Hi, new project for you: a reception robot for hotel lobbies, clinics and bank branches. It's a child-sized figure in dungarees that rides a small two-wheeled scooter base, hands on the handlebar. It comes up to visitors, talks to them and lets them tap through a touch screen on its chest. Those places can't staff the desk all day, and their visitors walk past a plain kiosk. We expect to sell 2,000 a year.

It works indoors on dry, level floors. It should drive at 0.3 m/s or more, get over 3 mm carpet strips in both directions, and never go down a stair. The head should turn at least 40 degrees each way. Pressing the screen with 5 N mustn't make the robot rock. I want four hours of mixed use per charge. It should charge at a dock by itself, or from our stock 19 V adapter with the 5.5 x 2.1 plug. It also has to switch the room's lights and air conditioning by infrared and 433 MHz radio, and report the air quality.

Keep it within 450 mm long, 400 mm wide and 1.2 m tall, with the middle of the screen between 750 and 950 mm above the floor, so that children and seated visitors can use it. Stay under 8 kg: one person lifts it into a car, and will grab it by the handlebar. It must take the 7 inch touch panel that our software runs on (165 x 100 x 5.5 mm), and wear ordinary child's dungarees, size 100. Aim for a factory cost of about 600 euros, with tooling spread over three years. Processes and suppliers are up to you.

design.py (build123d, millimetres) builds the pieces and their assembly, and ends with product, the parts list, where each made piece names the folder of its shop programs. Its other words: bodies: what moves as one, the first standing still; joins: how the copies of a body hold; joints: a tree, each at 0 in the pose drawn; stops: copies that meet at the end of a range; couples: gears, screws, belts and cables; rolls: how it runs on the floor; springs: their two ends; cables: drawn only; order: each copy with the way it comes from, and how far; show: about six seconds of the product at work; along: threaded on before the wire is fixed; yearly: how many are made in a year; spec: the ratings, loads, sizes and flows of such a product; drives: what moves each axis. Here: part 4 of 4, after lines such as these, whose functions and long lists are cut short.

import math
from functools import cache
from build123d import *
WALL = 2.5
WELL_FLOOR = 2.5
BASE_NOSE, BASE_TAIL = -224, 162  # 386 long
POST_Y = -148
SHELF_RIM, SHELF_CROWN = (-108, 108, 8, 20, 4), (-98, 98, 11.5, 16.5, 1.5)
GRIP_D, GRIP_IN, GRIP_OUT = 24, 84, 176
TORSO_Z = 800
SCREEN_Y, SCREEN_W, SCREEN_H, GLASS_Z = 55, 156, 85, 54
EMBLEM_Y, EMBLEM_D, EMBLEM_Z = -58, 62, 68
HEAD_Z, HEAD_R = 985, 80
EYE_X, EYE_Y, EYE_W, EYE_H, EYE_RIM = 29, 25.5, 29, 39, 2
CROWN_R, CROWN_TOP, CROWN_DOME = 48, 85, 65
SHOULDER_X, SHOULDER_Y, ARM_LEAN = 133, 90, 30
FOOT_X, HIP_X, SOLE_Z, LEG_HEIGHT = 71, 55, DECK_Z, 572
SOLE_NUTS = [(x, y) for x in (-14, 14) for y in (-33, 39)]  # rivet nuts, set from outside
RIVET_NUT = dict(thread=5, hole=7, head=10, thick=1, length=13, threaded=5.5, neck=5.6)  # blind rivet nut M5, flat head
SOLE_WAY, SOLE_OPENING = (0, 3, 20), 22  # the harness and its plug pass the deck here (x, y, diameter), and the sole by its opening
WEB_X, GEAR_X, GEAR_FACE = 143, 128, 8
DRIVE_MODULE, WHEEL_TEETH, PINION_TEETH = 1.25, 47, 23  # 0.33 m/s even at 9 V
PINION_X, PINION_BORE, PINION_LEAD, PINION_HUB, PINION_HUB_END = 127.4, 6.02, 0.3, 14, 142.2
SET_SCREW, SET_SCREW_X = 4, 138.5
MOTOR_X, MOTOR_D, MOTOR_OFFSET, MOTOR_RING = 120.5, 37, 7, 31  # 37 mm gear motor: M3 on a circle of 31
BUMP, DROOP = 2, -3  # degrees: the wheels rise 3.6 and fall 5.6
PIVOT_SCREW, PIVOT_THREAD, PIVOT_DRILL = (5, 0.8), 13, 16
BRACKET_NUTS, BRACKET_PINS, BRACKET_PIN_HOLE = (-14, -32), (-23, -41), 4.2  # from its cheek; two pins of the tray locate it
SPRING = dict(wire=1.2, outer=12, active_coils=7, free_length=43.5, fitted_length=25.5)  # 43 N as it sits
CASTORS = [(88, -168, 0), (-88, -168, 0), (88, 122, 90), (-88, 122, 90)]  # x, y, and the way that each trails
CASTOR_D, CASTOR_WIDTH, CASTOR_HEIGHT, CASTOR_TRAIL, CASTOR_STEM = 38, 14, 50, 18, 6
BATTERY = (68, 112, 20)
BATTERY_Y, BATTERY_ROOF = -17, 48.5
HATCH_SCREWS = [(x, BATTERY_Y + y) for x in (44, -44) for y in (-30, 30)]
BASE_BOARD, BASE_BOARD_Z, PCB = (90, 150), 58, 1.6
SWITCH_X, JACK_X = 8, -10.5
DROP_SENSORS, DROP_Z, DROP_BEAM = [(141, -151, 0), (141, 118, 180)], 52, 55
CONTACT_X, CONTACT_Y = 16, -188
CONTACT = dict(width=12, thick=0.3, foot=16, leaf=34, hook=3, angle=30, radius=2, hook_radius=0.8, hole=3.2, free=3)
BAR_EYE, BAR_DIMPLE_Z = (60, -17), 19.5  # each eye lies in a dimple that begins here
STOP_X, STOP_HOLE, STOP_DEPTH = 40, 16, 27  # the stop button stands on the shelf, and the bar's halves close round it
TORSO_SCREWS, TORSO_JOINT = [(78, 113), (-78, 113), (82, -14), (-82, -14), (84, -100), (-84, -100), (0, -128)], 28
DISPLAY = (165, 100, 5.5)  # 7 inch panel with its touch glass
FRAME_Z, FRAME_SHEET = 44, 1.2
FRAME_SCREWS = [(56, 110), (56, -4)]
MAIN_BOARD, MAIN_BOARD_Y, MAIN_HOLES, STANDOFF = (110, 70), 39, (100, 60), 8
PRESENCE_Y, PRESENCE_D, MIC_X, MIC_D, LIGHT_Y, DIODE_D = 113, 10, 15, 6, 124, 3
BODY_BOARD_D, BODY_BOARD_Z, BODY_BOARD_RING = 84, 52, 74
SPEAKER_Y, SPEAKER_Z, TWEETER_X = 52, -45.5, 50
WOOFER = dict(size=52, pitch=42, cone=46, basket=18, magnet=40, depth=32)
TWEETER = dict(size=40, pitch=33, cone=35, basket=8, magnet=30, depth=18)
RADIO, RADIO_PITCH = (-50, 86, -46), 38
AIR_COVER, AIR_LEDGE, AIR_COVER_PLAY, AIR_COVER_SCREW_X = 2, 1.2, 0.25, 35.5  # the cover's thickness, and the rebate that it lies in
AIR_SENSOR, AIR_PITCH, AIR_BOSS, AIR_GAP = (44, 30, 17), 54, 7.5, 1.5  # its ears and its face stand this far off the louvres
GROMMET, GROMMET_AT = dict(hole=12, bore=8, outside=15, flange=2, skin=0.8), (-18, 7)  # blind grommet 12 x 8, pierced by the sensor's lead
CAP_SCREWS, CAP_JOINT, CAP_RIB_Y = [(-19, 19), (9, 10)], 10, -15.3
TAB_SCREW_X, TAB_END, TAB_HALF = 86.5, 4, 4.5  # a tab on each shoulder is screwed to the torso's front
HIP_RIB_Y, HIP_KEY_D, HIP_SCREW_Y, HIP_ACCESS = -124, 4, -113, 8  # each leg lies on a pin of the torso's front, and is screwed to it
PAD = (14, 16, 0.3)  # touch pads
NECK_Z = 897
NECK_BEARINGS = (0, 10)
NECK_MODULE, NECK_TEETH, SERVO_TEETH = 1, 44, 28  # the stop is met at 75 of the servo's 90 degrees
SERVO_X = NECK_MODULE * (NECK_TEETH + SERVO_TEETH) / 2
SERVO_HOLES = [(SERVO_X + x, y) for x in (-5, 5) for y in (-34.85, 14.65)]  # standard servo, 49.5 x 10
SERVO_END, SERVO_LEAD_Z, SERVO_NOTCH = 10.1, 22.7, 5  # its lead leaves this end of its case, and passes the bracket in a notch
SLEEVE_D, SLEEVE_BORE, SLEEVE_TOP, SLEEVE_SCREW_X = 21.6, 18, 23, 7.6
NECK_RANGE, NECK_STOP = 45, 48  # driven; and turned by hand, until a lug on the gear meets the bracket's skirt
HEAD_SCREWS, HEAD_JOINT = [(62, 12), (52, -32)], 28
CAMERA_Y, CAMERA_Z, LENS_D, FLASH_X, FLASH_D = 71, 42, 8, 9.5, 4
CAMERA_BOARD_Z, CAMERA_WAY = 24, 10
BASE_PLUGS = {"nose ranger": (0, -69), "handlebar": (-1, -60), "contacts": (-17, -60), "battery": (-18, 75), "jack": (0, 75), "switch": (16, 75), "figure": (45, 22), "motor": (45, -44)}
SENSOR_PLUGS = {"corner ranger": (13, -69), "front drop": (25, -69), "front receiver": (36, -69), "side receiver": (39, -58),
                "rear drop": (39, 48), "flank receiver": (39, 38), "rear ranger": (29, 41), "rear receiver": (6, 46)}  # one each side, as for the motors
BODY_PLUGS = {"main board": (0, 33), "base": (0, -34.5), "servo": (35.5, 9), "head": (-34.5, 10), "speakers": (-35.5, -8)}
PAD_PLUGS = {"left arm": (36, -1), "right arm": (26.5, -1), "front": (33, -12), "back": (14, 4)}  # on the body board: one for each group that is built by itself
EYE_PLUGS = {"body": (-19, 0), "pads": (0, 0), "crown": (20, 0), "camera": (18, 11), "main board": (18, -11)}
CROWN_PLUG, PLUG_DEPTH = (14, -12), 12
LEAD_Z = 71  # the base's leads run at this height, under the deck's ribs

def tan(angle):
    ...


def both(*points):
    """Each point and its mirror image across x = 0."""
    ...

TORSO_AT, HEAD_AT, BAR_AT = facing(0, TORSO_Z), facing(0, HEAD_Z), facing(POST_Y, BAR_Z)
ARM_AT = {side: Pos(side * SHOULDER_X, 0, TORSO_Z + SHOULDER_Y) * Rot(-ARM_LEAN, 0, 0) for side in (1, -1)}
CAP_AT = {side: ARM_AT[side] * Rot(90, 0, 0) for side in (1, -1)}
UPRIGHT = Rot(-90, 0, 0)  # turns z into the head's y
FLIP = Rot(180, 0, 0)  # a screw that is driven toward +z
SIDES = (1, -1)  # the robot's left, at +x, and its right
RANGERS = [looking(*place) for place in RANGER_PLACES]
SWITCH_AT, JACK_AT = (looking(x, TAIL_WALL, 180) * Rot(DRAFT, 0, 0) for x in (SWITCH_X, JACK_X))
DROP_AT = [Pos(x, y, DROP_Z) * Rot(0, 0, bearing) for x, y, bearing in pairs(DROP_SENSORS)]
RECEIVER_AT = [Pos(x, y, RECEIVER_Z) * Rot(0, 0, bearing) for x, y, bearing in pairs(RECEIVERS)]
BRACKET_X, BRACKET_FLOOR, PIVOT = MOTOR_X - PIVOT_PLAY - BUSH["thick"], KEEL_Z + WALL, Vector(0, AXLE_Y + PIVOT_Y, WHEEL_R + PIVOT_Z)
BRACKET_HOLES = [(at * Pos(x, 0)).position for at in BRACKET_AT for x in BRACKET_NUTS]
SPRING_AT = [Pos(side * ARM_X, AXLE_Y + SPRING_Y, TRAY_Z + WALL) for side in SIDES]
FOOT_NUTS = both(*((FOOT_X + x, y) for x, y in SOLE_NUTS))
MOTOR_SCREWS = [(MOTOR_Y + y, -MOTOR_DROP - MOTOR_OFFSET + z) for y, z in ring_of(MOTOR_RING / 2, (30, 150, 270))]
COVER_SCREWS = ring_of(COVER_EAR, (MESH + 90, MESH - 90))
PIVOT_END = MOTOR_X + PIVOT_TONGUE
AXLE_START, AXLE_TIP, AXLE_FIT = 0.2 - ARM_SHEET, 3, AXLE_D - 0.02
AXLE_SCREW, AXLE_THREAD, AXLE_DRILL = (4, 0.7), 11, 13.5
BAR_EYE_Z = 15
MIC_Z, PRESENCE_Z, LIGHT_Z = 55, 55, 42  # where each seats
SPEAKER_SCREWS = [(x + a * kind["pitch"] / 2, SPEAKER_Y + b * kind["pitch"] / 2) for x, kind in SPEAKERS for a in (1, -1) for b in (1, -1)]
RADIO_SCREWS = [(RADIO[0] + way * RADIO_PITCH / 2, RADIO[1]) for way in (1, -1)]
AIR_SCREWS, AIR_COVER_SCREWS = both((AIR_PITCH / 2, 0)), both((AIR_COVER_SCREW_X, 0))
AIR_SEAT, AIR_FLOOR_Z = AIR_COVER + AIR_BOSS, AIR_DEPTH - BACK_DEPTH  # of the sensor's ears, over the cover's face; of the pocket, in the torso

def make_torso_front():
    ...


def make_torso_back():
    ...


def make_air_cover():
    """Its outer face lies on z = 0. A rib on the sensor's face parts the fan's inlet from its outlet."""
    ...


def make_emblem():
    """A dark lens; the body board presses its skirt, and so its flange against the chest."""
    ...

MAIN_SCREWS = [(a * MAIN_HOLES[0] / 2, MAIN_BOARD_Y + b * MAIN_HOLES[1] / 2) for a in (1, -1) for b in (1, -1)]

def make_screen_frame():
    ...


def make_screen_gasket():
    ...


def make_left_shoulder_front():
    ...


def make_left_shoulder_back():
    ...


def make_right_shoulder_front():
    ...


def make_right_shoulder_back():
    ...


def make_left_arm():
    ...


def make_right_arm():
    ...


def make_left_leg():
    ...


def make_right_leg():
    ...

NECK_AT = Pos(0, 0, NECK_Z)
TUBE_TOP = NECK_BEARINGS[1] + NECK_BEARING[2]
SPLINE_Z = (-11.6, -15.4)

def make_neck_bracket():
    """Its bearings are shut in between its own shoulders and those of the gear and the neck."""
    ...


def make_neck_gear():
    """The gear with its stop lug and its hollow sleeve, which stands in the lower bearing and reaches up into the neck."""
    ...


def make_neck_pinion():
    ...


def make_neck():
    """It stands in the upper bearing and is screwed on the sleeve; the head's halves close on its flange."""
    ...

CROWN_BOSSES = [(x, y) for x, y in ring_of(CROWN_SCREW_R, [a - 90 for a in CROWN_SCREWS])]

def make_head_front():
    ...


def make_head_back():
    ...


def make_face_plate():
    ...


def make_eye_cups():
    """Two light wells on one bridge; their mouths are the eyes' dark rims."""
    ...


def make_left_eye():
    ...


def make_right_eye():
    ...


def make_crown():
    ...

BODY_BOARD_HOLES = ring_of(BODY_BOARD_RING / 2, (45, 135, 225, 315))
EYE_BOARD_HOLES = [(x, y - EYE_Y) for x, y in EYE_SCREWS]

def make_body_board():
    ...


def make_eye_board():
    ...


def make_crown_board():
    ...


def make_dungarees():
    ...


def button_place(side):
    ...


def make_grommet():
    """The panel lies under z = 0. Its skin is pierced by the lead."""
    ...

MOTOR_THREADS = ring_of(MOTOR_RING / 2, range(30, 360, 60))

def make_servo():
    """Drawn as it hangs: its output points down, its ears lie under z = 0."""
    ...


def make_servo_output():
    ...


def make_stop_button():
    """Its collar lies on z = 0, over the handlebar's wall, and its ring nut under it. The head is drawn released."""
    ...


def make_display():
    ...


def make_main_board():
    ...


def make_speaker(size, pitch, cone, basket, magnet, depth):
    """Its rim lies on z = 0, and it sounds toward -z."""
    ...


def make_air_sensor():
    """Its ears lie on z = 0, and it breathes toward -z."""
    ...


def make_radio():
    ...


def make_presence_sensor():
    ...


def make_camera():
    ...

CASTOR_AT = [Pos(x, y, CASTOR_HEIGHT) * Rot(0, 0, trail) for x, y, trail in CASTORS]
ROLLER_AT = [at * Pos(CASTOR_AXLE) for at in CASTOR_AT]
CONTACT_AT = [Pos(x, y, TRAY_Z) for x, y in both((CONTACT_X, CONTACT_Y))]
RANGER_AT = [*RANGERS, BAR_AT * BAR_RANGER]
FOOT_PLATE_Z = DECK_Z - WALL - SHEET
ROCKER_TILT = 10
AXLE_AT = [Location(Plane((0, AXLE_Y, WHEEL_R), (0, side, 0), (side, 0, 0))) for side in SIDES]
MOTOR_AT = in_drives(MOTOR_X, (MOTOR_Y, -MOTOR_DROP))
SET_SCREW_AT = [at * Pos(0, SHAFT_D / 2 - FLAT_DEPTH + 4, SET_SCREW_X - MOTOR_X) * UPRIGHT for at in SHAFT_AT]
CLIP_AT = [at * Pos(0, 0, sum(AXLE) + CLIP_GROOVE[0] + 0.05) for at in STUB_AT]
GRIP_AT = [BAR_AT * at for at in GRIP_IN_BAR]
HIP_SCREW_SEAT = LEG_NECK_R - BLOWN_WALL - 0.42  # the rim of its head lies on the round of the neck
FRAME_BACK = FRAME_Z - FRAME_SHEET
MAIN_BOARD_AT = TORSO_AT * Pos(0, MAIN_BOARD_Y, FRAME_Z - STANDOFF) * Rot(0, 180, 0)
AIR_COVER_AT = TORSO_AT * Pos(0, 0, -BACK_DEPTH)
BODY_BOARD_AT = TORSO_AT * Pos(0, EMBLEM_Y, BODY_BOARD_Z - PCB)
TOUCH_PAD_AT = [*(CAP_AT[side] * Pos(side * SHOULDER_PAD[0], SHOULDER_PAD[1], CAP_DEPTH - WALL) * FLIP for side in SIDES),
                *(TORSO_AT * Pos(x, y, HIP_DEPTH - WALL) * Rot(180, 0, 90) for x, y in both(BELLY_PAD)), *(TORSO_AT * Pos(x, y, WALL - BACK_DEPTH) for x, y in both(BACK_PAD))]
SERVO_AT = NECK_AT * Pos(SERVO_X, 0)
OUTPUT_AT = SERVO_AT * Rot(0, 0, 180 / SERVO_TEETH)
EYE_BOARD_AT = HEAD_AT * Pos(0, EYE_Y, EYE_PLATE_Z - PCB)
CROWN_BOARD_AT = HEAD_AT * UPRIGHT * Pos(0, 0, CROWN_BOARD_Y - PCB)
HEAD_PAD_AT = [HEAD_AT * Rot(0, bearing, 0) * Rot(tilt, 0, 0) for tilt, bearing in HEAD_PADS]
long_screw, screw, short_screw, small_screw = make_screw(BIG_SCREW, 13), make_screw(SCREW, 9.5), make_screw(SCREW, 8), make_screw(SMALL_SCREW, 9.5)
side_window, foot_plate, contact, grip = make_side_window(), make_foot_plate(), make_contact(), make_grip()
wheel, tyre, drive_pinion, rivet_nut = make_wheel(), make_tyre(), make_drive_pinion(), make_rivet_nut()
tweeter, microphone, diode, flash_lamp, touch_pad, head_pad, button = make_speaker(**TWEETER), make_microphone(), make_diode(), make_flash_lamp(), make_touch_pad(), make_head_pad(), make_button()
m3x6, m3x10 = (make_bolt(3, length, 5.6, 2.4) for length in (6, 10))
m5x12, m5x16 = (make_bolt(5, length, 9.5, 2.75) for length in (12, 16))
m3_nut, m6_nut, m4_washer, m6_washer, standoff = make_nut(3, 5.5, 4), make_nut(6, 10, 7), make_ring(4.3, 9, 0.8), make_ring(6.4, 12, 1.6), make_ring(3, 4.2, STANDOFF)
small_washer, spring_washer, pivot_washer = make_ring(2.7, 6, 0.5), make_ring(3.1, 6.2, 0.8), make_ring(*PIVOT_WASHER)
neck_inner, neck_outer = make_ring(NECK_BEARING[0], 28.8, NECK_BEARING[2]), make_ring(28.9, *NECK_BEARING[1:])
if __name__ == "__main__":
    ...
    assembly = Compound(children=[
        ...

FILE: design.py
        BAR_AT * Pos(STOP_X, SHELF_RIM[3]) * UPRIGHT * make_stop_button(),  # Stop button-1
        *[at * grip for at in GRIP_AT],  # Grip

        Pos(FOOT_X, 0, SOLE_Z) * make_left_leg(),  # Left leg-1
        Pos(-FOOT_X, 0, SOLE_Z) * make_right_leg(),  # Right leg-1
        *[Pos(side * FOOT_X + x, y, SOLE_Z) * FLIP * rivet_nut for side in SIDES for x, y in SOLE_NUTS],  # Rivet nut
        *[TORSO_AT * Pos(side * HIP_X, HIP_SCREW_Y, HIP_SCREW_SEAT) * FLIP * long_screw for side in SIDES],  # Hip screw
        *[Pos(side * FOOT_X, 0, FOOT_PLATE_Z) * foot_plate for side in SIDES],  # Foot plate
        *[Pos(x, y, FOOT_PLATE_Z) * FLIP * m5x16 for x, y in FOOT_NUTS],  # Foot screw
        ARM_AT[1] * make_left_arm(),  # Left arm-1
        ARM_AT[-1] * make_right_arm(),  # Right arm-1
        CAP_AT[1] * make_left_shoulder_front(),  # Left shoulder front-1
        CAP_AT[1] * make_left_shoulder_back(),  # Left shoulder back-1
        CAP_AT[-1] * make_right_shoulder_front(),  # Right shoulder front-1
        CAP_AT[-1] * make_right_shoulder_back(),  # Right shoulder back-1
        *[CAP_AT[side] * Pos(side * x, y, CAP_JOINT - WELL_FLOOR) * FLIP * screw for side in SIDES for x, y in CAP_SCREWS],  # Shoulder screw
        *[TORSO_AT * Pos(side * TAB_SCREW_X, SHOULDER_Y, TORSO_JOINT - WALL) * FLIP * screw for side in SIDES],  # Tab screw
        Location() * make_dungarees(),  # Dungarees-1
        *[button_place(side) * button for side in SIDES],  # Button

        TORSO_AT * make_torso_front(),  # Torso front-1
        TORSO_AT * make_torso_back(),  # Torso back-1
        *[TORSO_AT * Pos(x, y, TORSO_JOINT - WELL_FLOOR) * FLIP * long_screw for x, y in TORSO_SCREWS],  # Torso screw
        TORSO_AT * Pos(0, EMBLEM_Y, EMBLEM_Z) * make_emblem(),  # Emblem-1
        BODY_BOARD_AT * make_body_board(),  # Body board-1
        *[BODY_BOARD_AT * Pos(x, y) * FLIP * screw for x, y in BODY_BOARD_HOLES],  # Body board screw
        TORSO_AT * Pos(0, SCREEN_Y, GLASS_Z) * make_display(),  # Touch screen-1
        TORSO_AT * Pos(0, SCREEN_Y, FRAME_Z) * make_screen_gasket(),  # Screen gasket-1
        TORSO_AT * Pos(0, 0, FRAME_BACK) * make_screen_frame(),  # Screen frame-1
        *[TORSO_AT * Pos(x, y, FRAME_BACK) * FLIP * screw for x, y in both(FRAME_SCREWS[1])],  # Frame screw
        *[TORSO_AT * Pos(x, y, FRAME_Z) * FLIP * standoff for x, y in MAIN_SCREWS],  # Standoff
        MAIN_BOARD_AT * make_main_board(),  # Main board-1
        *[TORSO_AT * Pos(x, y, FRAME_Z - STANDOFF - PCB) * FLIP * m3x6 for x, y in MAIN_SCREWS],  # Main board screw
        TORSO_AT * Pos(0, PRESENCE_Y, PRESENCE_Z) * make_presence_sensor(),  # Presence sensor-1
        TORSO_AT * Pos(0, LIGHT_Y, LIGHT_Z) * diode,  # Light sensor-1
        *[TORSO_AT * Pos(side * MIC_X, PRESENCE_Y, MIC_Z) * microphone for side in SIDES],  # Microphone
        TORSO_AT * Pos(0, SPEAKER_Y, SPEAKER_Z) * make_speaker(**WOOFER),  # Bass speaker-1
        *[TORSO_AT * Pos(side * TWEETER_X, SPEAKER_Y, SPEAKER_Z) * tweeter for side in SIDES],  # Speaker
        *[TORSO_AT * Pos(x, y, SPEAKER_Z + 0.8) * short_screw for x, y in SPEAKER_SCREWS],  # Speaker screw
        TORSO_AT * Pos(RADIO) * make_radio(),  # Radio module-1
        *[TORSO_AT * Pos(x, y, RADIO[2] + PCB) * short_screw for x, y in RADIO_SCREWS],  # Module screw
        TORSO_AT * Pos(*GROMMET_AT, AIR_FLOOR_Z) * FLIP * make_grommet(),  # Grommet-1
        AIR_COVER_AT * make_air_cover(),  # Air cover-1
        *[AIR_COVER_AT * Pos(x, y) * FLIP * screw for x, y in AIR_COVER_SCREWS],  # Air cover screw
        AIR_COVER_AT * Pos(0, 0, AIR_SEAT) * make_air_sensor(),  # Air sensor-1
        *[AIR_COVER_AT * Pos(x, y, AIR_SEAT + PCB) * short_screw for x, y in AIR_SCREWS],  # Air sensor screw
        *[at * touch_pad for at in TOUCH_PAD_AT],  # Touch pad

        NECK_AT * make_neck_bracket(),  # Neck bracket-1
        *[TORSO_AT * Pos(x, y, FRAME_BACK - WALL) * FLIP * screw for x, y in both(FRAME_SCREWS[0])],  # Neck bracket screw
        *[NECK_AT * Pos(0, 0, z) * neck_inner for z in NECK_BEARINGS],  # Neck bearing inner
        *[NECK_AT * Pos(0, 0, z) * neck_outer for z in NECK_BEARINGS],  # Neck bearing outer
        NECK_AT * make_neck_gear(),  # Neck gear-1
        NECK_AT * make_neck(),  # Neck-1
        *[NECK_AT * Pos(side * SLEEVE_SCREW_X, 0, SLEEVE_TOP + WALL) * small_screw for side in SIDES],  # Neck screw
        SERVO_AT * make_servo(),  # Neck servo-1
        OUTPUT_AT * make_servo_output(),  # Servo output-1
        *[NECK_AT * Pos(x, y, -3) * small_washer for x, y in SERVO_HOLES],  # Servo washer
        *[NECK_AT * Pos(x, y, -3) * FLIP * small_screw for x, y in SERVO_HOLES],  # Servo screw
        OUTPUT_AT * make_neck_pinion(),  # Neck pinion-1
        OUTPUT_AT * Pos(0, 0, SPLINE_Z[1] - 2) * FLIP * m3x6,  # Pinion screw-1

        HEAD_AT * make_head_front(),  # Head front-1
        HEAD_AT * make_head_back(),  # Head back-1
        *[HEAD_AT * Pos(x, y, HEAD_JOINT - WELL_FLOOR) * FLIP * screw for x, y in both(*HEAD_SCREWS)],  # Head screw
        HEAD_AT * make_face_plate(),  # Face plate-1
        HEAD_AT * make_eye_cups(),  # Eye cups-1
        HEAD_AT * make_left_eye(),  # Left eye-1
        HEAD_AT * make_right_eye(),  # Right eye-1
        EYE_BOARD_AT * make_eye_board(),  # Eye board-1
        *[EYE_BOARD_AT * Pos(x, y) * FLIP * screw for x, y in EYE_BOARD_HOLES],  # Eye board screw
        HEAD_AT * make_crown(),  # Crown-1
        CROWN_BOARD_AT * make_crown_board(),  # Crown board-1
        *[CROWN_BOARD_AT * Pos(x, y) * FLIP * short_screw for x, y in CROWN_BOSSES],  # Crown board screw
        HEAD_AT * make_camera(),  # Camera-1
        *[HEAD_AT * Pos(side * FLASH_X, CAMERA_Y, CAMERA_Z) * flash_lamp for side in SIDES],  # Flash lamp
        *[at * head_pad for at in HEAD_PAD_AT],  # Head touch pad
    ])


# ---------------------------------------------------------------- the product

UP, DOWN, LEFT, RIGHT, BEHIND, AHEAD = (0, 0, 1), (0, 0, -1), (1, 0, 0), (-1, 0, 0), (0, 1, 0), (0, -1, 0)
WHITE, FACE_WHITE, ORANGE, NAVY, BLACK = "#eeede8 plastic", "#e4e7ea plastic", "#ff8a30 plastic", "#262c44 plastic", "black plastic"
RED_FILTER, SMOKE, EYE_BLUE, EMBLEM_BLUE, DENIM = "#4a2020 plastic", "#26262e plastic", "#6a60ff plastic", "#262a58 plastic", "#3c5a80 fabric"


def copies(name, *numbers):
    return [f"{name}-{number}" for number in numbers or (1,)]


def run_of(name, count, batch=0):
    """Copies 1 to count, or the next so many."""
    return copies(name, *range(batch * count + 1, (batch + 1) * count + 1))


def point(at, x=0, y=0, z=0):
    return [round(value, 2) + 0 for value in (at * Pos(x, y, z)).position]


def way(at, x=0, y=0, z=1):
    return [round(value, 4) + 0 for value in (at * Pos(x, y, z)).position - at.position]


def made(name, material, finish, **words):
    return {name: {"folder": name.lower().replace(" ", "_"), "material": material, "finish": finish, **words}}


def unit(bought, material, finish, grams, **words):
    return {"bought": bought, "material": material, "finish": finish, "grams": grams, **words}


def standard(bought, *names):
    return {name: {"bought": bought} for name in names}


def thread(d, pitch, start, end, male=False):
    return {"male": male, "d": d, "pitch": pitch, "from": list(start), "to": list(end)}


def put(pieces, come_from=None, travel=30, **words):
    pieces = [pieces] if isinstance(pieces, str) else pieces
    return {"put": pieces, **({"from": list(come_from), "travel": travel} if come_from else {}), **words}


def group(name, *steps):
    return {"group": name, "steps": list(steps)}


GEAR_MOTOR = "gear motor 37 mm, 12 V, 100 rpm, 0.35 N m, encoder"
SERVO = "RC servo 40 x 20 x 37 with 25-tooth spline, 180 degrees, 0.4 N m at 6 V, 1 A"
SWITCH = "snap-in rocker switch for a 19.2 x 13 opening, one pole, 10 A"
CAMERA = "HD camera module with two white flash lamps, USB, 5 V 180 mA"
CASTOR = "swivel castor 38 x 14, stem M6 x 13, 15 kg"
GARMENT = "child's denim dungarees, size 100, with buttons"
TURNING_STEEL = "free-cutting steel 11SMnPb30"
NUT_END = RIVET_NUT["thick"] - RIVET_NUT["length"]
PAD_NAME = "self-adhesive copper foil touch electrode 14 x 16 with lead"

PIECES = {
    **made("Tray", "ABS", NAVY), **made("Deck", "ABS", NAVY), **made("Collar", "ABS", NAVY), **made("Hatch", "ABS", NAVY),
    **made("Front window", "PC", RED_FILTER), **made("Rear window", "PC", RED_FILTER), **made("Side window", "PC", RED_FILTER),
    **made("Foam pad", "foam", "dark grey foam"), **made("Screen gasket", "foam", "dark grey foam"), **made("Charging contact", "phosphor bronze", "nickel", flexible=True),
    **made("Foot plate", "galvanised steel DX51D", "zinc steel"), **made("Screen frame", "galvanised steel DX51D", "zinc steel"),
    **made("Drive bracket", "galvanised steel DX51D", "zinc steel"), **made("Drive arm", "galvanised steel DX51D", "zinc steel"), **made("Drive spring", "spring steel", "steel"),
    **made("Axle", TURNING_STEEL, "blackened steel", threads=[thread(*AXLE_SCREW, (0, 0, AXLE_START), (0, 0, AXLE_START + AXLE_THREAD))]),
    **made("Pivot shaft", TURNING_STEEL, "blackened steel", threads=[thread(*PIVOT_SCREW, (0, 0, side * PIVOT_END), (0, 0, side * (PIVOT_END - PIVOT_THREAD))) for side in SIDES]),
    **made("Drive pinion", TURNING_STEEL, "blackened steel", threads=[thread(SET_SCREW, 0.7, (0, PINION_HUB / 2, SET_SCREW_X), (0, PINION_BORE / 2, SET_SCREW_X))]),
    **made("Gear cover", "ABS", BLACK), **made("Wheel", "acetal (POM)", "#8c8f94 plastic"), **made("Tyre", "TPE", "black rubber"),
    **made("Post", "stainless steel 304", "polished stainless steel"),
    **made("Bar front", "ABS", WHITE), **made("Bar back", "ABS", WHITE), **made("Grip", "ABS", WHITE),
    **made("Left leg", "HDPE", ORANGE), **made("Right leg", "HDPE", ORANGE), **made("Left arm", "HDPE", ORANGE), **made("Right arm", "HDPE", ORANGE),
    **made("Left shoulder front", "ABS", WHITE), **made("Left shoulder back", "ABS", WHITE), **made("Right shoulder front", "ABS", WHITE), **made("Right shoulder back", "ABS", WHITE),
    **made("Torso front", "ABS", WHITE), **made("Torso back", "ABS", WHITE), **made("Air cover", "ABS", WHITE), **made("Emblem", "PC", EMBLEM_BLUE),
    **made("Neck bracket", "ABS", BLACK), **made("Neck gear", "acetal (POM)", "white plastic"), **made("Neck pinion", "acetal (POM)", "white plastic"), **made("Neck", "ABS", WHITE),
    **made("Head front", "ABS", WHITE), **made("Head back", "ABS", WHITE), **made("Face plate", "ABS", FACE_WHITE),
    **made("Eye cups", "ABS", "#55586a plastic"), **made("Left eye", "PC", EYE_BLUE), **made("Right eye", "PC", EYE_BLUE), **made("Crown", "PC", SMOKE),
    **made("Base board", "FR4", "green"), **made("Body board", "FR4", "green"), **made("Eye board", "FR4", "green"), **made("Crown board", "FR4", "green"),

    **standard("TAPPING 3.5x13", "Base screw", "Torso screw", "Hip screw"), **standard("TAPPING 2.2x9.5", "Neck screw", "Servo screw"),
    **standard("TAPPING 2.9x9.5", "Hatch screw", "Cover screw", "Collar screw", "Bar screw", "Shoulder screw", "Tab screw", "Body board screw", "Frame screw", "Neck bracket screw", "Head screw", "Eye board screw",
               "Air cover screw"),
    **standard("TAPPING 2.9x8", "Base board screw", "Sensor screw", "Speaker screw", "Module screw", "Air sensor screw", "Crown board screw"),
    # Motor, set, axle, pivot, bracket, foot and pinion screws are bought with a nylon locking patch, which is not drawn
    **standard("ISO7045 M3x6", "Motor screw", "Main board screw", "Pinion screw"), **standard("ISO7045 M3x10", "Contact screw"), **standard("ISO4026 M4x4", "Set screw"),
    **standard("ISO7380 M4x8", "Bracket screw"), **standard("ISO7380 M4x10", "Axle screw"), **standard("ISO7380 M5x12", "Pivot screw"), **standard("ISO7380 M5x16", "Foot screw"), **standard("ISO4762 M4x40", "Cross bolt"),
    **standard("ISO10511 M3", "Contact nut"), **standard("ISO10511 M4", "Cross bolt nut"), **standard("ISO7040 M6", "Castor nut"), **standard("ISO4035 M8x1", "Jack nut"),
    **standard("ISO7089 M2.5", "Servo washer"), **standard("ISO7089 M4", "Axle washer"), **standard("ISO7089 M6", "Castor washer"), **standard("DIN6799 6", "Axle clip"), **standard("CLINCH M4", "Clinch nut"), **standard("STANDOFF M3x8", "Standoff"),
    **standard("BEARING 608", "Wheel bearing inner", "Wheel bearing outer"), **standard("BEARING 6805", "Neck bearing inner", "Neck bearing outer"),
    **standard("JACK 5.5x2.1", "Charging jack"),

    "Main switch": unit(SWITCH, "pa66", BLACK, 2.8), "Switch rocker": unit(SWITCH, "pa66", BLACK, 0.9),
    "Stop button": unit("emergency stop button for a 16 mm hole, 24 mm head, latching, turn to release, one normally closed contact, short body", "PC", "#c8201c plastic", 15),
    "Pivot bush": unit("flanged plain bush 12 x 14 x 9, flange 20, plastic", "filled pa6 with solid lubricant", "dark grey plastic", 0.77),
    "Pivot washer": unit("large or penny washer ISO7093 M5, 15 x 1, zinc steel", "mild steel", "zinc steel", 1.21),
    "Rivet nut": unit("blind rivet nut M5, flat head, sheet 0.5-3, steel", "zinc steel", "zinc steel", 1.96, threads=[thread(RIVET_NUT["thread"], 0.8, (0, 0, NUT_END + RIVET_NUT["threaded"]), (0, 0, NUT_END))]),
    "Grommet": unit("rubber grommet, blind, for a 12 mm hole, 12 x 8, 1.5 mm panel", "rubber", "black rubber", 0.8, flexible=True),
    "Gear motor": unit(GEAR_MOTOR, "steel", "zinc steel", 170, threads=[thread(3, 0.5, (x, y - MOTOR_OFFSET, 0), (x, y - MOTOR_OFFSET, -3.6)) for x, y in MOTOR_THREADS]),
    "Motor shaft": unit(GEAR_MOTOR, "steel", "steel", 7),
    "Neck servo": unit(SERVO, "pa6, glass-filled", BLACK, 38.8),
    "Servo output": unit(SERVO, "brass", "brass", 1.2, threads=[thread(3, 0.5, (0, 0, SPLINE_Z[1]), (0, 0, SPLINE_Z[1] + 5))]),
    "Castor head": unit(CASTOR, "zinc steel", "zinc steel", 12, threads=[thread(CASTOR_STEM, 1, (0, 0, 0), (0, 0, 13), True)]),
    "Castor fork": unit(CASTOR, "zinc steel", "zinc steel", 24), "Castor hub": unit(CASTOR, "PA6", "light grey plastic", 5), "Castor tread": unit(CASTOR, "polyurethane", BLACK, 8),
    "Battery": unit("lithium-ion pack 3S2P 18650, 11.1 V 5.2 Ah, with protection board, thermistor and XT30 socket", "lithium-ion cells in PVC sleeve", "blue plastic", 300),
    "Ranger": unit("ultrasonic range sensor module, two 10 mm transducers, 5 V 15 mA", "FR4", "aluminium", 5),
    "Ranger sleeve": unit("silicone sleeve for a 10 mm ultrasonic transducer", "silicone", "#34363e rubber", 0.5),
    "Drop sensor": unit(f"triangulating infrared drop sensor module, beam at {DROP_BEAM} degrees, 5 V 20 mA", "FR4", BLACK, 2),
    "Infrared receiver": unit("infrared receiver module 38 kHz, 5 V 1 mA", "FR4", BLACK, 1),
    "Spring washer": unit("split lock washer DIN 127 B M3", "spring steel", "zinc steel", 0.1),  # drawn pressed flat
    "Solder tag": unit("tinned wire lug 3.2 x 7 x 0.5", "brass", "tin", 0.2),
    "Bar photodiode": unit("infrared photodiode 3 mm", "epoxy", BLACK, 0.15), "Light sensor": unit("ambient light sensor, phototransistor 3 mm", "epoxy", "#505058 plastic", 0.15),
    "Touch screen": unit("7 inch IPS display 1024 x 600 with capacitive touch glass, 5 V 2 W", "glass", "#08080a plastic", 150),
    "Main board": unit("Android computer board with Wi-Fi, Bluetooth, accelerometer and compass, 5 V 4 W", "FR4", "green", 60),
    "Presence sensor": unit("passive infrared presence sensor with 10 mm lens in a holder, 5 V", "ABS", "#b8b8b8 plastic", 1.5),
    "Microphone": unit("wired electret microphone, 6 mm, 2 V", "aluminium", BLACK, 0.25),
    "Bass speaker": unit("2 inch bass loudspeaker, square flange, 4 ohm, 5 W", "steel", "#303034 paint", 110), "Speaker": unit("1.5 inch loudspeaker, square flange, 4 ohm, 3 W", "steel", "#303034 paint", 44),
    "Air sensor": unit("dust, air quality, temperature and humidity sensor module with fan, 5 V 60 mA", "ABS", BLACK, 18),
    "Radio module": unit("433 MHz transceiver module with coil aerial, 5 V 30 mA", "FR4", "green", 4),
    "Camera": unit(CAMERA, "FR4", BLACK, 2), "Flash lamp": unit(CAMERA, "epoxy", "#e8d070 plastic", 0.2),
    "Touch pad": unit(PAD_NAME, "copper", "copper", 0.2), "Head touch pad": unit(PAD_NAME, "copper", "copper", 0.2),
    "Dungarees": unit(GARMENT, "denim fabric", DENIM, 230), "Button": unit(GARMENT, "brass", "#a8a498 paint", 1.5),
}

HANDS = ("left", "right")
CASTOR_NAMES = ("left castor", "right castor", "left rear castor", "right rear castor")
# All that swings with the pivot shaft, and how many of each
SWINGING = {**dict.fromkeys(("Drive arm", "Pivot washer", "Pivot screw", "Axle", "Axle washer", "Axle screw", "Axle clip", "Gear motor", "Gear cover"), 2),
            "Pivot shaft": 1, "Motor screw": 2 * len(MOTOR_SCREWS), "Cover screw": 2 * len(COVER_SCREWS), "Wheel bearing inner": 4}

BODIES = {
    "chassis": ["Tray-1"],
    "drive arms": [copy for name, count in SWINGING.items() for copy in run_of(name, count)],
    **{f"{hand} wheel": [f"Wheel-{k + 1}", f"Tyre-{k + 1}", *run_of("Wheel bearing outer", 2, k)] for k, hand in enumerate(HANDS)},
    **{f"{hand} motor shaft": [f"Motor shaft-{k + 1}", f"Drive pinion-{k + 1}", f"Set screw-{k + 1}"] for k, hand in enumerate(HANDS)},
    **{f"{name} fork": [f"Castor fork-{k + 1}"] for k, name in enumerate(CASTOR_NAMES)},
    **{f"{name} roller": [f"Castor hub-{k + 1}", f"Castor tread-{k + 1}"] for k, name in enumerate(CASTOR_NAMES)},
    "rocker": ["Switch rocker-1"],
    "servo output": ["Servo output-1", "Neck pinion-1", "Pinion screw-1"],
    "head": ["Neck gear-1", "Neck-1", "Head front-1", "Head back-1", "Face plate-1", "Eye cups-1", "Left eye-1", "Right eye-1", "Eye board-1", "Crown-1", "Crown board-1", "Camera-1",
             *run_of("Neck bearing inner", 2), *run_of("Neck screw", 2), *run_of("Head screw", 4), *run_of("Eye board screw", 2), *run_of("Crown board screw", 3), *run_of("Flash lamp", 2), *run_of("Head touch pad", 4)],
}


def joined(names, host, how):
    return [[name, host, how] for name in names]


PAD_HOSTS = ["Left shoulder front-1", "Right shoulder front-1", "Torso front-1", "Torso front-1", "Torso back-1", "Torso back-1"]
JOINS = [
    *(join for k in (0, 1) for join in [[f"Tyre-{k + 1}", f"Wheel-{k + 1}", "overmould"], *joined(run_of("Wheel bearing outer", 2, k), f"Wheel-{k + 1}", "press"),
                                        *joined([*run_of("Clinch nut", len(BRACKET_NUTS), k), f"Pivot bush-{k + 1}"], f"Drive bracket-{k + 1}", "press"),
                                        *joined(run_of("Rivet nut", len(SOLE_NUTS), k), f"{HANDS[k].title()} leg-1", "crimp")]),
    *(join for k in range(6) for join in joined(run_of("Ranger sleeve", 2, k), f"Ranger-{k + 1}", "press")),
    *joined(run_of("Ranger sleeve", 10), "Tray-1", "press"), *joined(run_of("Ranger sleeve", 2, 5), "Bar front-1", "press"), *joined([*run_of("Bar photodiode", 2), "Stop button-1"], "Bar front-1", "glue"),
    ["Main switch-1", "Tray-1", "snap"], ["Foam pad-1", "Hatch-1", "glue"], ["Screen gasket-1", "Screen frame-1", "glue"],
    *joined(run_of("Standoff", 4), "Screen frame-1", "press"), *joined(["Presence sensor-1", "Light sensor-1", *run_of("Microphone", 2)], "Torso front-1", "glue"),
    *([name, host, "glue"] for name, host in zip(run_of("Touch pad", 6), PAD_HOSTS)), *joined(run_of("Head touch pad", 4), "Head back-1", "glue"),
    *joined(run_of("Neck bearing outer", 2), "Neck bracket-1", "press"), ["Neck bearing inner-1", "Neck gear-1", "press"], ["Neck bearing inner-2", "Neck-1", "press"],
    ["Face plate-1", "Head front-1", "glue"], *joined(["Left eye-1", "Right eye-1"], "Eye cups-1", "glue"), ["Camera-1", "Crown-1", "glue"],
]


def hinge(name, on, moves, at, axis, **words):
    return {"name": name, "type": "hinge", "on": on, "moves": moves, "at": at, "axis": list(axis), **words}


JOINTS = [
    # The wheels drop to their stop when the base is lifted, by hand or by a sill under the castors
    hinge("suspension", "chassis", "drive arms", point(Pos(PIVOT)), LEFT, range=[DROOP, BUMP], lifted=True),
    *(hinge(f"{hand} wheel", "drive arms", f"{hand} wheel", point(at, z=WEB_X), LEFT) for hand, at in zip(HANDS, AXLE_AT)),
    *(hinge(f"{hand} motor", "drive arms", f"{hand} motor shaft", point(at), LEFT) for hand, at in zip(HANDS, MOTOR_AT)),
    *(hinge(f"{name} swivel", "chassis", f"{name} fork", point(at), UP) for name, at in zip(CASTOR_NAMES, CASTOR_AT)),
    *(hinge(f"{name} roll", f"{name} fork", f"{name} roller", point(at), way(at, 0, 1, 0)) for name, at in zip(CASTOR_NAMES, ROLLER_AT)),
    hinge("neck", "chassis", "head", point(NECK_AT, z=TUBE_TOP / 2), UP, range=[-NECK_RANGE, NECK_RANGE]),
    hinge("main switch", "chassis", "rocker", point(SWITCH_AT, z=1), way(SWITCH_AT, 0, 1, 0), range=[-2 * ROCKER_TILT, 0]),  # the switch's own spring holds it at each end
    hinge("neck servo", "chassis", "servo output", point(SERVO_AT, z=SPLINE_Z[0]), UP),
]
STOPS = [{"joint": "suspension", "at": end, "between": [motor, shell]} for motor in run_of("Gear motor", 2) for end, shell in ((DROOP, "Tray-1"), (BUMP, "Deck-1"))]
SPRINGS = [{"copy": f"Drive spring-{k + 1}", "from": ["chassis", point(at)], "to": ["drive arms", point(at, z=SPRING["fitted_length"])]} for k, at in enumerate(SPRING_AT)]

DRIVE_RATIO, NECK_RATIO, MESH_YIELD = WHEEL_TEETH / PINION_TEETH, NECK_TEETH / SERVO_TEETH, 0.95
COUPLES = [
    *({"follows": f"{hand} motor", "drive": f"{hand} wheel", "ratio": -DRIVE_RATIO, "between": [f"Drive pinion-{k + 1}", f"Wheel-{k + 1}"]} for k, hand in enumerate(HANDS)),
    {"follows": "neck servo", "drive": "neck", "ratio": -NECK_RATIO, "between": ["Neck pinion-1", "Neck gear-1"]},
]
DRIVES = [
    *({"joint": f"{hand} wheel", "by": [f"Gear motor-{k + 1}", f"Motor shaft-{k + 1}"], "rated": 0.35 * DRIVE_RATIO * MESH_YIELD, "peak": 1.1 * DRIVE_RATIO * MESH_YIELD, "speed": 600 / DRIVE_RATIO} for k, hand in enumerate(HANDS)),
    {"joint": "neck", "by": ["Neck servo-1", "Servo output-1"], "rated": 0.13 * NECK_RATIO * MESH_YIELD, "peak": 0.33 * NECK_RATIO * MESH_YIELD, "speed": 60},  # the servo stalls at 0.33 N m on 5 V
]


def drive_steps(k):
    """A bracket is slid over the pivot shaft's end, and a whole drive is screwed on its flats."""
    n, hand = k + 1, HANDS[k]
    out, inward = ((LEFT, RIGHT), (RIGHT, LEFT))[k]
    bearing = lambda number: [f"Wheel bearing inner-{number}", f"Wheel bearing outer-{number}"]
    bracket = group(f"{hand} bracket", put(f"Drive bracket-{n}"), put(run_of("Clinch nut", len(BRACKET_NUTS), k), UP, 30), put(f"Pivot bush-{n}", out, 12))
    drive = group(f"{hand} drive", put(f"Drive arm-{n}"), put(f"Axle-{n}", out, 10), put(f"Axle washer-{n}", inward, 10), put(f"Axle screw-{n}", inward, 15),
                  put([f"Gear motor-{n}", f"Motor shaft-{n}"], inward, 70), put(run_of("Motor screw", len(MOTOR_SCREWS), k), out, 25), put(f"Drive pinion-{n}", out, 30), put(f"Set screw-{n}", way(SET_SCREW_AT[k]), 10),
                  put(f"Gear cover-{n}", out, 40), put(run_of("Cover screw", len(COVER_SCREWS), k), inward, 15),
                  group(f"{hand} wheel", put(f"Wheel-{n}"), put(f"Tyre-{n}", in_place="poured"),  # injected over the wheel
                        put(bearing(2 * n - 1), inward, 15), put(bearing(2 * n), out, 15)),
                  put(f"@{hand} wheel", out, 40), put(f"Axle clip-{n}", way(CLIP_AT[k], -1, 0, 0), 20))
    return [bracket, put(f"@{hand} bracket", out, 60), drive, put(f"@{hand} drive", out, 80), put(f"Pivot washer-{n}", out, 10), put(f"Pivot screw-{n}", out, 20)]


def ranger_steps(k):
    inward = way(RANGER_AT[k], z=-1)
    return [group(f"ranger {k + 1}", put(f"Ranger-{k + 1}"), put(run_of("Ranger sleeve", 2, k), way(RANGER_AT[k]), 12)),
            put(f"@ranger {k + 1}", path=[[3.5 * v for v in inward], [0, 0, 50]]) if k < len(RANGERS) else put(f"@ranger {k + 1}", inward, 30)]


def leg_steps(k):
    """Its rivet nuts are set in the sole; the leg is laid on its pin in the torso's front, and screwed there."""
    hand = HANDS[k]
    return [group(f"{hand} leg", put(f"{hand.title()} leg-1"), put(run_of("Rivet nut", len(SOLE_NUTS), k), DOWN, 15)), put(f"@{hand} leg", BEHIND, 60), put(f"Hip screw-{k + 1}", BEHIND, 70)]


def arm_steps(hand, side):
    back, front = way(CAP_AT[side], z=-1), f"{hand.title()} shoulder front-1"
    return group(f"{hand} arm", put(front), put(f"Touch pad-{HANDS.index(hand) + 1}", back, 35), put(f"{hand.title()} arm-1", back, 70), put(f"{hand.title()} shoulder back-1", back, 50),
                 put(run_of("Shoulder screw", 2, HANDS.index(hand)), back, 50), put(f"Grip-{HANDS.index(hand) + 1}", (side, 0, 0), 100))


ORDER = [
    put("Tray-1"),
    *(put([f"Castor {part}-{k + 1}" for part in ("head", "fork", "hub", "tread")], DOWN, 45) for k in range(len(CASTORS))), put(run_of("Castor washer", len(CASTORS)), UP), put(run_of("Castor nut", len(CASTORS)), UP),
    put("Charging jack-1", way(JACK_AT)), put("Jack nut-1", path=[[12 * v for v in way(JACK_AT, z=-1)], [0, 0, 40]]), put(["Main switch-1", "Switch rocker-1"], way(SWITCH_AT)),
    *(step for k in range(len(RANGERS)) for step in ranger_steps(k)),
    put(run_of("Drop sensor", 4), UP, 40), put(run_of("Sensor screw", 4), UP), put(run_of("Infrared receiver", 8), UP), put(copies("Sensor screw", *range(5, 13)), UP),
    put(run_of("Charging contact", 2), path=[[0, CONTACT["hook"] + 0.3, 0], [0, 0, -30]]), put(run_of("Contact screw", 2), DOWN),
    put(run_of("Solder tag", 2), UP), put(run_of("Spring washer", 2), UP), put(run_of("Contact nut", 2), UP),
    put(run_of("Drive spring", 2), UP, 50), group("drives", put("Pivot shaft-1"), *drive_steps(0), *drive_steps(1)), put("@drives", UP, 90), put(run_of("Bracket screw", len(BRACKET_HOLES)), DOWN),
    put("Base board-1", UP), put(run_of("Base board screw", 4), UP),
    put("Front window-1", UP), put("Rear window-1", UP), put(run_of("Side window", 2), UP),

    group("figure",
          put("Torso front-1"), put("Emblem-1", BEHIND, 80), put("Body board-1", BEHIND, 70), put(run_of("Body board screw", 4), BEHIND, 70),
          put(["Presence sensor-1", "Light sensor-1", *run_of("Microphone", 2), *copies("Touch pad", 3, 4)], BEHIND, 70), put("Touch screen-1", BEHIND, 70),
          group("frame", put("Screen frame-1"), put(run_of("Standoff", 4), AHEAD, 12), put("Screen gasket-1", AHEAD, 10), put("Main board-1", BEHIND, 10), put(run_of("Main board screw", 4), BEHIND, 15)),
          put("@frame", BEHIND, 60), put(run_of("Frame screw", 2), BEHIND, 60),
          group("handlebar", put("Bar front-1"), *ranger_steps(len(RANGERS)), put(run_of("Bar photodiode", 2), BEHIND), put("Stop button-1", BEHIND), put("Post-1", BEHIND),
                arm_steps("left", 1), put("@left arm", BEHIND, 40), arm_steps("right", -1), put("@right arm", BEHIND, 40),
                put("Bar back-1", path=[[0, 30, 0], [0, 0, -80]]), put(run_of("Bar screw", 4), BEHIND, 45)),
          put("@handlebar", path=[[0, 32, 0], [0, 0, 900]]), put(run_of("Tab screw", 2), BEHIND, 70),
          group("neck", put("Neck bracket-1"), put(["Neck bearing inner-1", "Neck bearing outer-1"], DOWN, 15), put(["Neck bearing inner-2", "Neck bearing outer-2"], UP, 15),
                put(["Neck servo-1", "Servo output-1"], DOWN, 35), put(run_of("Servo washer", 4), DOWN), put(run_of("Servo screw", 4), DOWN), put("Neck gear-1", DOWN, 45), put("Neck pinion-1", DOWN, 15), put("Pinion screw-1", DOWN, 15),
                put("Neck-1", UP, 20), put(run_of("Neck screw", 2), UP)),
          put("@neck", BEHIND, 60), put(run_of("Neck bracket screw", 2), BEHIND, 90),
          *leg_steps(0), *leg_steps(1),
          group("back", put("Torso back-1"), put(["Bass speaker-1", *run_of("Speaker", 2), "Radio module-1", *copies("Touch pad", 5, 6)], AHEAD, 90),
                put([*run_of("Speaker screw", 12), *run_of("Module screw", 2)], AHEAD, 90), put("Grommet-1", BEHIND, 35),
                group("air sensor", put("Air cover-1"), put("Air sensor-1", AHEAD, 25), put(run_of("Air sensor screw", 2), AHEAD, 15)),
                put("@air sensor", BEHIND, 30), put(run_of("Air cover screw", 2), BEHIND, 15)),
          put("@back", BEHIND, 80), put(run_of("Torso screw", 7), BEHIND, 100),
          group("face", put("Head front-1"), put("Face plate-1", AHEAD),
                group("eyes", put("Eye cups-1"), put(["Left eye-1", "Right eye-1"], AHEAD, 20)), put("@eyes", BEHIND, 90), put("Eye board-1", BEHIND, 60), put(run_of("Eye board screw", 2), BEHIND, 60),
                group("crown", put("Crown-1"), put(["Camera-1", *run_of("Flash lamp", 2)], path=[[0, 19, 0], [0, 0, -30]]), put("Crown board-1", DOWN, 15), put(run_of("Crown board screw", 3), DOWN, 15)),
                put("@crown", BEHIND, 60)),
          put("@face", AHEAD, 90), group("back of head", put("Head back-1"), put(run_of("Head touch pad", 4), AHEAD, 90)), put("@back of head", BEHIND, 90), put(run_of("Head screw", 4), BEHIND, 110),
          put("Dungarees-1", in_place="threaded"), put(run_of("Button", 2), AHEAD, 15),  # pulled up the legs, with their buttons on, and the braces buttoned
          group("deck", put("Deck-1"), put("Collar-1", UP, 20), put(run_of("Collar screw", 3), DOWN)), put("@deck", DOWN, 130),
          put(run_of("Foot plate", 2), DOWN), put(run_of("Foot screw", 8), DOWN), put("Cross bolt-1", LEFT, 45), put("Cross bolt nut-1", RIGHT, 15)),
    put("@figure", UP, 130), put(run_of("Base screw", 10), DOWN, 60),
    put("Battery-1", DOWN, 35), group("hatch", put("Hatch-1"), put("Foam pad-1", UP, 10)), put("@hatch", DOWN, 15), put(run_of("Hatch screw", len(HATCH_SCREWS)), DOWN, 15),
]


def cable(d, colour, *corners, moving=0, moves_with="head"):
    """A lead along these corners, each rounded to 3.3 diameters. Its last so many corners move with that body."""
    corners, stations = [Vector(corner) for corner in corners], []
    ways = [(b - a).normalized() for a, b in zip(corners, corners[1:])]
    for k, corner in enumerate(corners):
        come, go = ways[max(k - 1, 0)], ways[min(k, len(ways) - 1)]
        reach, body = 3.3 * d * tan(come.get_angle(go) / 2), moves_with if k >= len(corners) - moving else "chassis"
        stations += [(body, corner - come * reach, come), (body, corner + go * reach, go)] if reach > 0.01 else [(body, corner, go)]
    return {"d": d, "finish": f"{colour} rubber", "through": [[body, [round(v, 1) for v in place], [round(v, 3) for v in heading]] for body, place, heading in stations]}


def side_by_side(lead, spread, colours=("red", "black")):
    """The same way for each core of a lead, so far apart."""
    shifts = [Vector(spread) * (k - (len(colours) - 1) / 2) for k in range(len(colours))]
    return [{**lead, "finish": f"{colour} rubber", "through": [[body, [round(v, 1) for v in shift + Vector(place)], heading] for body, place, heading in lead["through"]]} for colour, shift in zip(colours, shifts)]


def on(at, *corners):
    return [point(at, *corner) for corner in corners]


def base_plug(name, z, side=1):
    x, y = {**BASE_PLUGS, **SENSOR_PLUGS}[name]
    return side * x, BATTERY_Y + y, z


def base_lead(d, colour, name, side, between, *end):
    """Up from its socket on the base board, level past these places, and down to its end."""
    level = [base_plug(name, LEAD_Z, side), *((side * x, y, LEAD_Z) for x, y in between), (*end[0][:2], LEAD_Z)]
    return cable(d, colour, base_plug(name, BASE_BOARD_Z + PCB + 4, side), *level, *end)


def body_lead(d, colour, name, depth, *corners, end=(), **words):
    """Back from its socket on the body board to that depth, and on through the torso."""
    x, y = {**BODY_PLUGS, **PAD_PLUGS}[name]
    return cable(d, colour, *on(TORSO_AT, (x, EMBLEM_Y + y, BODY_BOARD_Z - PCB - 4), (x, EMBLEM_Y + y, depth), *corners), *end, **words)


def eye_plug(name, depth):
    return on(EYE_BOARD_AT, (*EYE_PLUGS[name], -depth), (*EYE_PLUGS[name], -4))


def ranger_tail(at):
    return on(at, (0, 0, -23.5), (0, 0, -16))


def base_cables():
    edge, (bx, by, _), (hole_x, hole_y, _) = BASE_BOARD_Z + PCB + 3, base_plug("battery", 0), SOLE_WAY
    sx, sy, _ = base_plug("switch", 0)
    px, py, _ = base_plug("handlebar", 0)
    leads = [*side_by_side(cable(2.2, "red", (bx, BATTERY_Y + BATTERY[1] / 2 + 4, 42), (bx, by + 16, 42), (bx, by + 16, edge + 1), (bx, by - PLUG_DEPTH, edge + 1)), (-3, 0, 0)),
             *(cable(2.2, "red", (sx + pin, sy - PLUG_DEPTH, edge + 1), (sx + pin, 78, edge + 1), (SWITCH_X - blade, 98, edge + 1), *on(SWITCH_AT, (blade, 0, -38), (blade, 0, -20))) for pin, blade in ((4, 0), (-4, 7))),
             *side_by_side(cable(1.6, "red", (0, sy - PLUG_DEPTH / 2, edge), (0, 78, edge), (JACK_X, 98, edge), *on(JACK_AT, (0, 0, -32), (0, 0, -13))), (2.5, 0, 0)),
             base_lead(2, "grey", "nose ranger", 1, [(-30, -125), (-30, -172)], *ranger_tail(RANGERS[0])),
             *side_by_side(base_lead(2, "grey", "handlebar", 1, [], (0, -112, 45), (0, POST_Y + 4.5, 45), *on(BAR_AT, (0, 0.5, -4.5), (0, 0.5, 8.5))), (2.1, 0, 0), ("grey", "blue")),
             cable(1.6, "white", (px + 3.2, py, edge + 1), (px + 3.2, py, LEAD_Z), (3.2, -112, LEAD_Z), (3.2, -112, 45), (3.2, POST_Y + 4.5, 45),
                   *on(BAR_AT, (3.2, -13, -4.5), (STOP_X, -13, -4.5), (STOP_X, SHELF_RIM[3] - STOP_DEPTH, -4.5)))]  # stop button
    for k, (hand, side) in enumerate(zip(HANDS, SIDES)):
        tail, (x, y, z) = point(MOTOR_AT[k], -7.5 * side, -20, -62), base_plug("motor", edge, side)
        leads += [cable(2.8, "black", (x, y, z), (tail[0], y, z), (tail[0], y - 2, tail[2]), tail, moving=2, moves_with="drive arms"),
                  base_lead(1.6, ("red", "black")[k], "contacts", 1, [], (side * CONTACT_X, -112, 48), (side * CONTACT_X, CONTACT_Y + 25, 48), point(CONTACT_AT[k], 0, 10, WALL + 1.3)),
                  base_lead(2, "grey", "corner ranger", side, [(62, -132)], *ranger_tail(RANGERS[1 + k])), base_lead(2, "grey", "rear ranger", side, [(45, 85)], *ranger_tail(RANGERS[3 + k])),
                  *(base_lead(1.6, "white", f"{name} drop", side, between, point(DROP_AT[2 * n + k], 0, -10.5, 6)) for n, (name, between) in enumerate([("front", [(50, -118), (110, -154)]), ("rear", [(80, 44), (102, 122)])])),
                  *(base_lead(1.6, "blue", f"{name} receiver", side, between, point(RECEIVER_AT[2 * n + k], 4.3 * side, 3, PCB))
                    for n, (name, between) in enumerate([("front", [(56, -130)]), ("side", [(66, -78), (104, -136), (112, -155), (138, -155)]), ("flank", [(90, 40), (105, 108), (124, 122)]), ("rear", [(50, 78), (95, 135)])])),
                  *side_by_side(cable(0.8, "red", *on(BAR_AT, (side * BAR_EYE[0], BAR_EYE[1], BAR_EYE_Z - 2), (side * BAR_EYE[0], BAR_EYE[1], 5), (side * 2.5, -11, 10.5), (side * 2.5, -2, 10.5))), (0, 0, 1))]
    x, y, z = base_plug("figure", edge - 1)
    up_the_leg = [(HIP_X, 0, SOLE_Z + LEG_HEIGHT - 60), (FOOT_X + hole_x, hole_y, SOLE_Z + 60), (FOOT_X + hole_x, hole_y, z), (x, y, z)]
    return [*leads, body_lead(5, "black", "base", 0, (HIP_X, EMBLEM_Y + BODY_PLUGS["base"][1], 0), end=up_the_leg)]


def figure_cables():
    low, high, socket = MAIN_BOARD_Y - MAIN_BOARD[1] / 2 + 3, MAIN_BOARD_Y + MAIN_BOARD[1] / 2 - 3, FRAME_Z - STANDOFF - 7
    lead_y = NECK_Z + SERVO_LEAD_Z - TORSO_Z
    brow = [(0, PRESENCE_Y, PRESENCE_Z - 8), (0, LIGHT_Y, LIGHT_Z - 2), (MIC_X, PRESENCE_Y, MIC_Z - 2.7), (-MIC_X, PRESENCE_Y, MIC_Z - 2.7)]
    leads = [body_lead(4, "grey", "main board", 12, (0, low, 12), (0, low, socket - 1)),
             *side_by_side(body_lead(1.1, "red", "servo", -20, (62, -10, -20), (62, lead_y, -20), (SERVO_X, lead_y, -20), (SERVO_X, lead_y, -SERVO_END - 2.5)), (1, 0, 1), ("brown", "red", "orange")),
             *side_by_side(body_lead(1.2, "red", "speakers", -20, (0, -30, -20), (0, SPEAKER_Y - WOOFER["magnet"] / 2, -20)), (2, 0, 0)),
             cable(0.5, "orange", *on(TORSO_AT, (0, 89, GLASS_Z - DISPLAY[2]), (0, 89, socket + 2), (0, high + 3, socket + 2))),
             cable(2, "grey", point(AIR_COVER_AT, *GROMMET_AT, AIR_COVER + AIR_GAP + AIR_SENSOR[2]), point(TORSO_AT, *GROMMET_AT, socket - 1)),
             cable(2, "grey", *on(TORSO_AT, (RADIO[0] - 4, RADIO[1], RADIO[2] + 4.5), (RADIO[0] - 4, RADIO[1], -24), (-36, high, 0), (-36, high, socket))),
             body_lead(4, "black", "head", 4, (0, -10, 4), (0, 30, 4), end=[*on(HEAD_AT, (0, -40, 4), (0, -10, 4)), *eye_plug("body", 32)], moving=4),
             cable(2.5, "black", *on(TORSO_AT, (22, low, socket - 1), (22, low, -4), (0, 30, -4), (0, 45, -4)), *on(HEAD_AT, (0, -40, -4), (0, -15, -4)), *eye_plug("main board", 24), moving=4),
             cable(2.5, "black", *eye_plug("camera", 20)[::-1], *on(HEAD_AT, (0, 45, 0), (0, CAMERA_Y, 0), (0, CAMERA_Y, CAMERA_BOARD_Z - 1.2)), moving=5),
             *side_by_side(cable(0.9, "red", *eye_plug("crown", 20)[::-1], *on(CROWN_BOARD_AT, (*CROWN_PLUG, -16), (*CROWN_PLUG, -4)), moving=4), (1.25, 0, 0), ("red", "white", "black")),
             *(cable(1, "yellow", *on(at, (0, 0, HEAD_R - WALL - PAD[2]), (0, 0, 66)), point(HEAD_AT, 0, EYE_Y, 10), *eye_plug("pads", 14), moving=5) for at in HEAD_PAD_AT)]
    for k, (x, y, z) in enumerate(brow):
        level = socket + 0.5 + 1.2 * k
        lead = cable(0.8, "red", *on(TORSO_AT, (x, y, z), (x, y, level), (-67, 113, level), (-67, high + 2, level), (-40, high + 2, level)))
        leads += side_by_side(lead, (0.8, 0, 0.8), ("red", "black", "white")[:2 if k else 3])
    for k, (hand, side) in enumerate(zip(HANDS, SIDES)):
        leads += [*side_by_side(body_lead(1.2, "red", "speakers", -33, (side * TWEETER_X, -30, -33), (side * TWEETER_X, SPEAKER_Y - TWEETER["magnet"] / 2, -33)), (2, 0, 0)),
                  body_lead(1, "yellow", f"{hand} arm", 20, (side * 70, -30, 4), (side * 72, SHOULDER_Y, 4), end=[*on(CAP_AT[side], (side * -27, 4, 4), (side * -22, 2, 21)), *on(TOUCH_PAD_AT[k], (0, -6, 6), (0, -6, PAD[2]))]),
                  body_lead(1, "yellow", "front", 22, end=on(TOUCH_PAD_AT[2 + k], (0, 0, 14), (0, 0, PAD[2]))),
                  body_lead(1, "yellow", "back", -14, end=on(TOUCH_PAD_AT[4 + k], (0, 0, 36), (0, 0, PAD[2])))]
    return leads


# Electrics
# A lead of several cores is drawn as one jacket, without its plugs and its spare length
# Battery rail: the pack gives 11.1 V, 6.7 A at most, through the 6.3 A fuse and the rocker switch, which cuts the drives and all but the charging.
#   Its lead has 60 to spare, and is unplugged at the hatch. At the board it ends in a two-way plug, and the switch's lead in a three-way one.
# Inlet rail: a 19 V adapter (18 to 24 V will do) feeds the jack or the two dock contacts, each through a diode, then a 3 A fuse and a 24 V clamp.
#   The charger on the base board gives the pack 2 A, then holds it at 12.55 V until its timer ends, and tells the controller its state.
#   A divider ahead of each diode tells the controller that its inlet is live: it stops on the dock, and keeps the drives off while the jack is plugged.
# On the battery rail:
#   Wheel motors: 1.8 A stalled, each on a 5 A bridge with 0.3 us of dead time, behind a 2 A resettable fuse; a six-core lead each carries motor and Hall encoder, and gives with the arm.
#   Figure: 2.6 A at its peak, behind a 4 A fuse, on two 3 A contacts each way of the harness in the left leg, which also carries the serial pair.
# Base 5 V: a converter on the base board, behind a 750 mA resettable fuse, for the controller and its inputs:
#   2 encoders, 6 rangers, 2 front and 2 rear drop sensors, 8 infrared receivers; the handlebar's leads run in the post.
#   They end in the board's only seven-way plug, so that they can't change places with a motor's six-way one.
#   The stop button's normally closed contact lies in the enable line of both bridges: pressed or unplugged, it cuts both motors without the controller.
#   The controller caps the speed at 0.36 m/s, ramps every start and stop at 1.5 m/s2, and stops both motors on a drop, on a stall and on the loss of the serial link.
# Computer's 5 V: a converter on the body board, 1.4 A behind a 2 A resettable fuse, on two contacts each way.
#   Main board: screen, camera, 2 microphones, presence, light and air sensors, radio. Its serial input, its bus and the touch chips are at 3.3 V.
# Figure's 5 V: a second converter on the body board, 5 A, for 3.9 A at its peak.
#   Body board: amplifiers for 3 speakers (1.9 A), 6 touch pads, the emblem's switched lamps, the neck servo (1.1 A fuse) and the head (750 mA fuse).
#   The pads of each arm, of the front and of the back end in a plug of their own.
#   Eye board: the switched eye lamps, 4 touch pads on a six-way plug, and the four-way lead to the crown board with its 13 pulsed infrared emitters.
#   The head's lead and a USB lead are drawn through the neck before the torso is shut. They and the camera's own lead plug into the eye board before the head is shut.
CABLES = base_cables() + figure_cables()
RUN = 400
START = 60


def castors_rolled(front, rear):
    return {f"{name} roll": -round(math.degrees(2 * run / CASTOR_D)) for name, run in zip(CASTOR_NAMES, (front, front, rear, rear))}


product = {
    "name": "R2 reception robot",
    "yearly": 2000,
    "pieces": PIECES,
    "bodies": BODIES,
    "joins": JOINS,
    "joints": JOINTS,
    "stops": STOPS,
    "springs": SPRINGS,
    "couples": COUPLES,
    "drives": DRIVES,
    "rolls": {"along": list(AHEAD), "wheels": [["left wheel", "Tyre-1"], ["right wheel", "Tyre-2"]]},
    "cables": CABLES,
    "order": ORDER,
    "show": [
        {"move": {"left castor swivel": 90, "right castor swivel": 90, "roll": START, **castors_rolled(0, START)}, "seconds": 0.7},
        {"move": {"roll": START + RUN, **castors_rolled(RUN, START + RUN)}, "seconds": 1.5},
        {"light": True, "move": {"neck": NECK_RANGE}, "seconds": 1},
        {"move": {"neck": -NECK_RANGE}, "seconds": 1.7},
        {"move": {"neck": 0}, "seconds": 1},
    ],
    "spec": {"grams": 6800, "size": [BASE_TAIL - BASE_NOSE, 2 * GRIP_OUT, HEAD_Z + CROWN_TOP], "volts": 11.1},  # the grips stand out past the base's 325
}
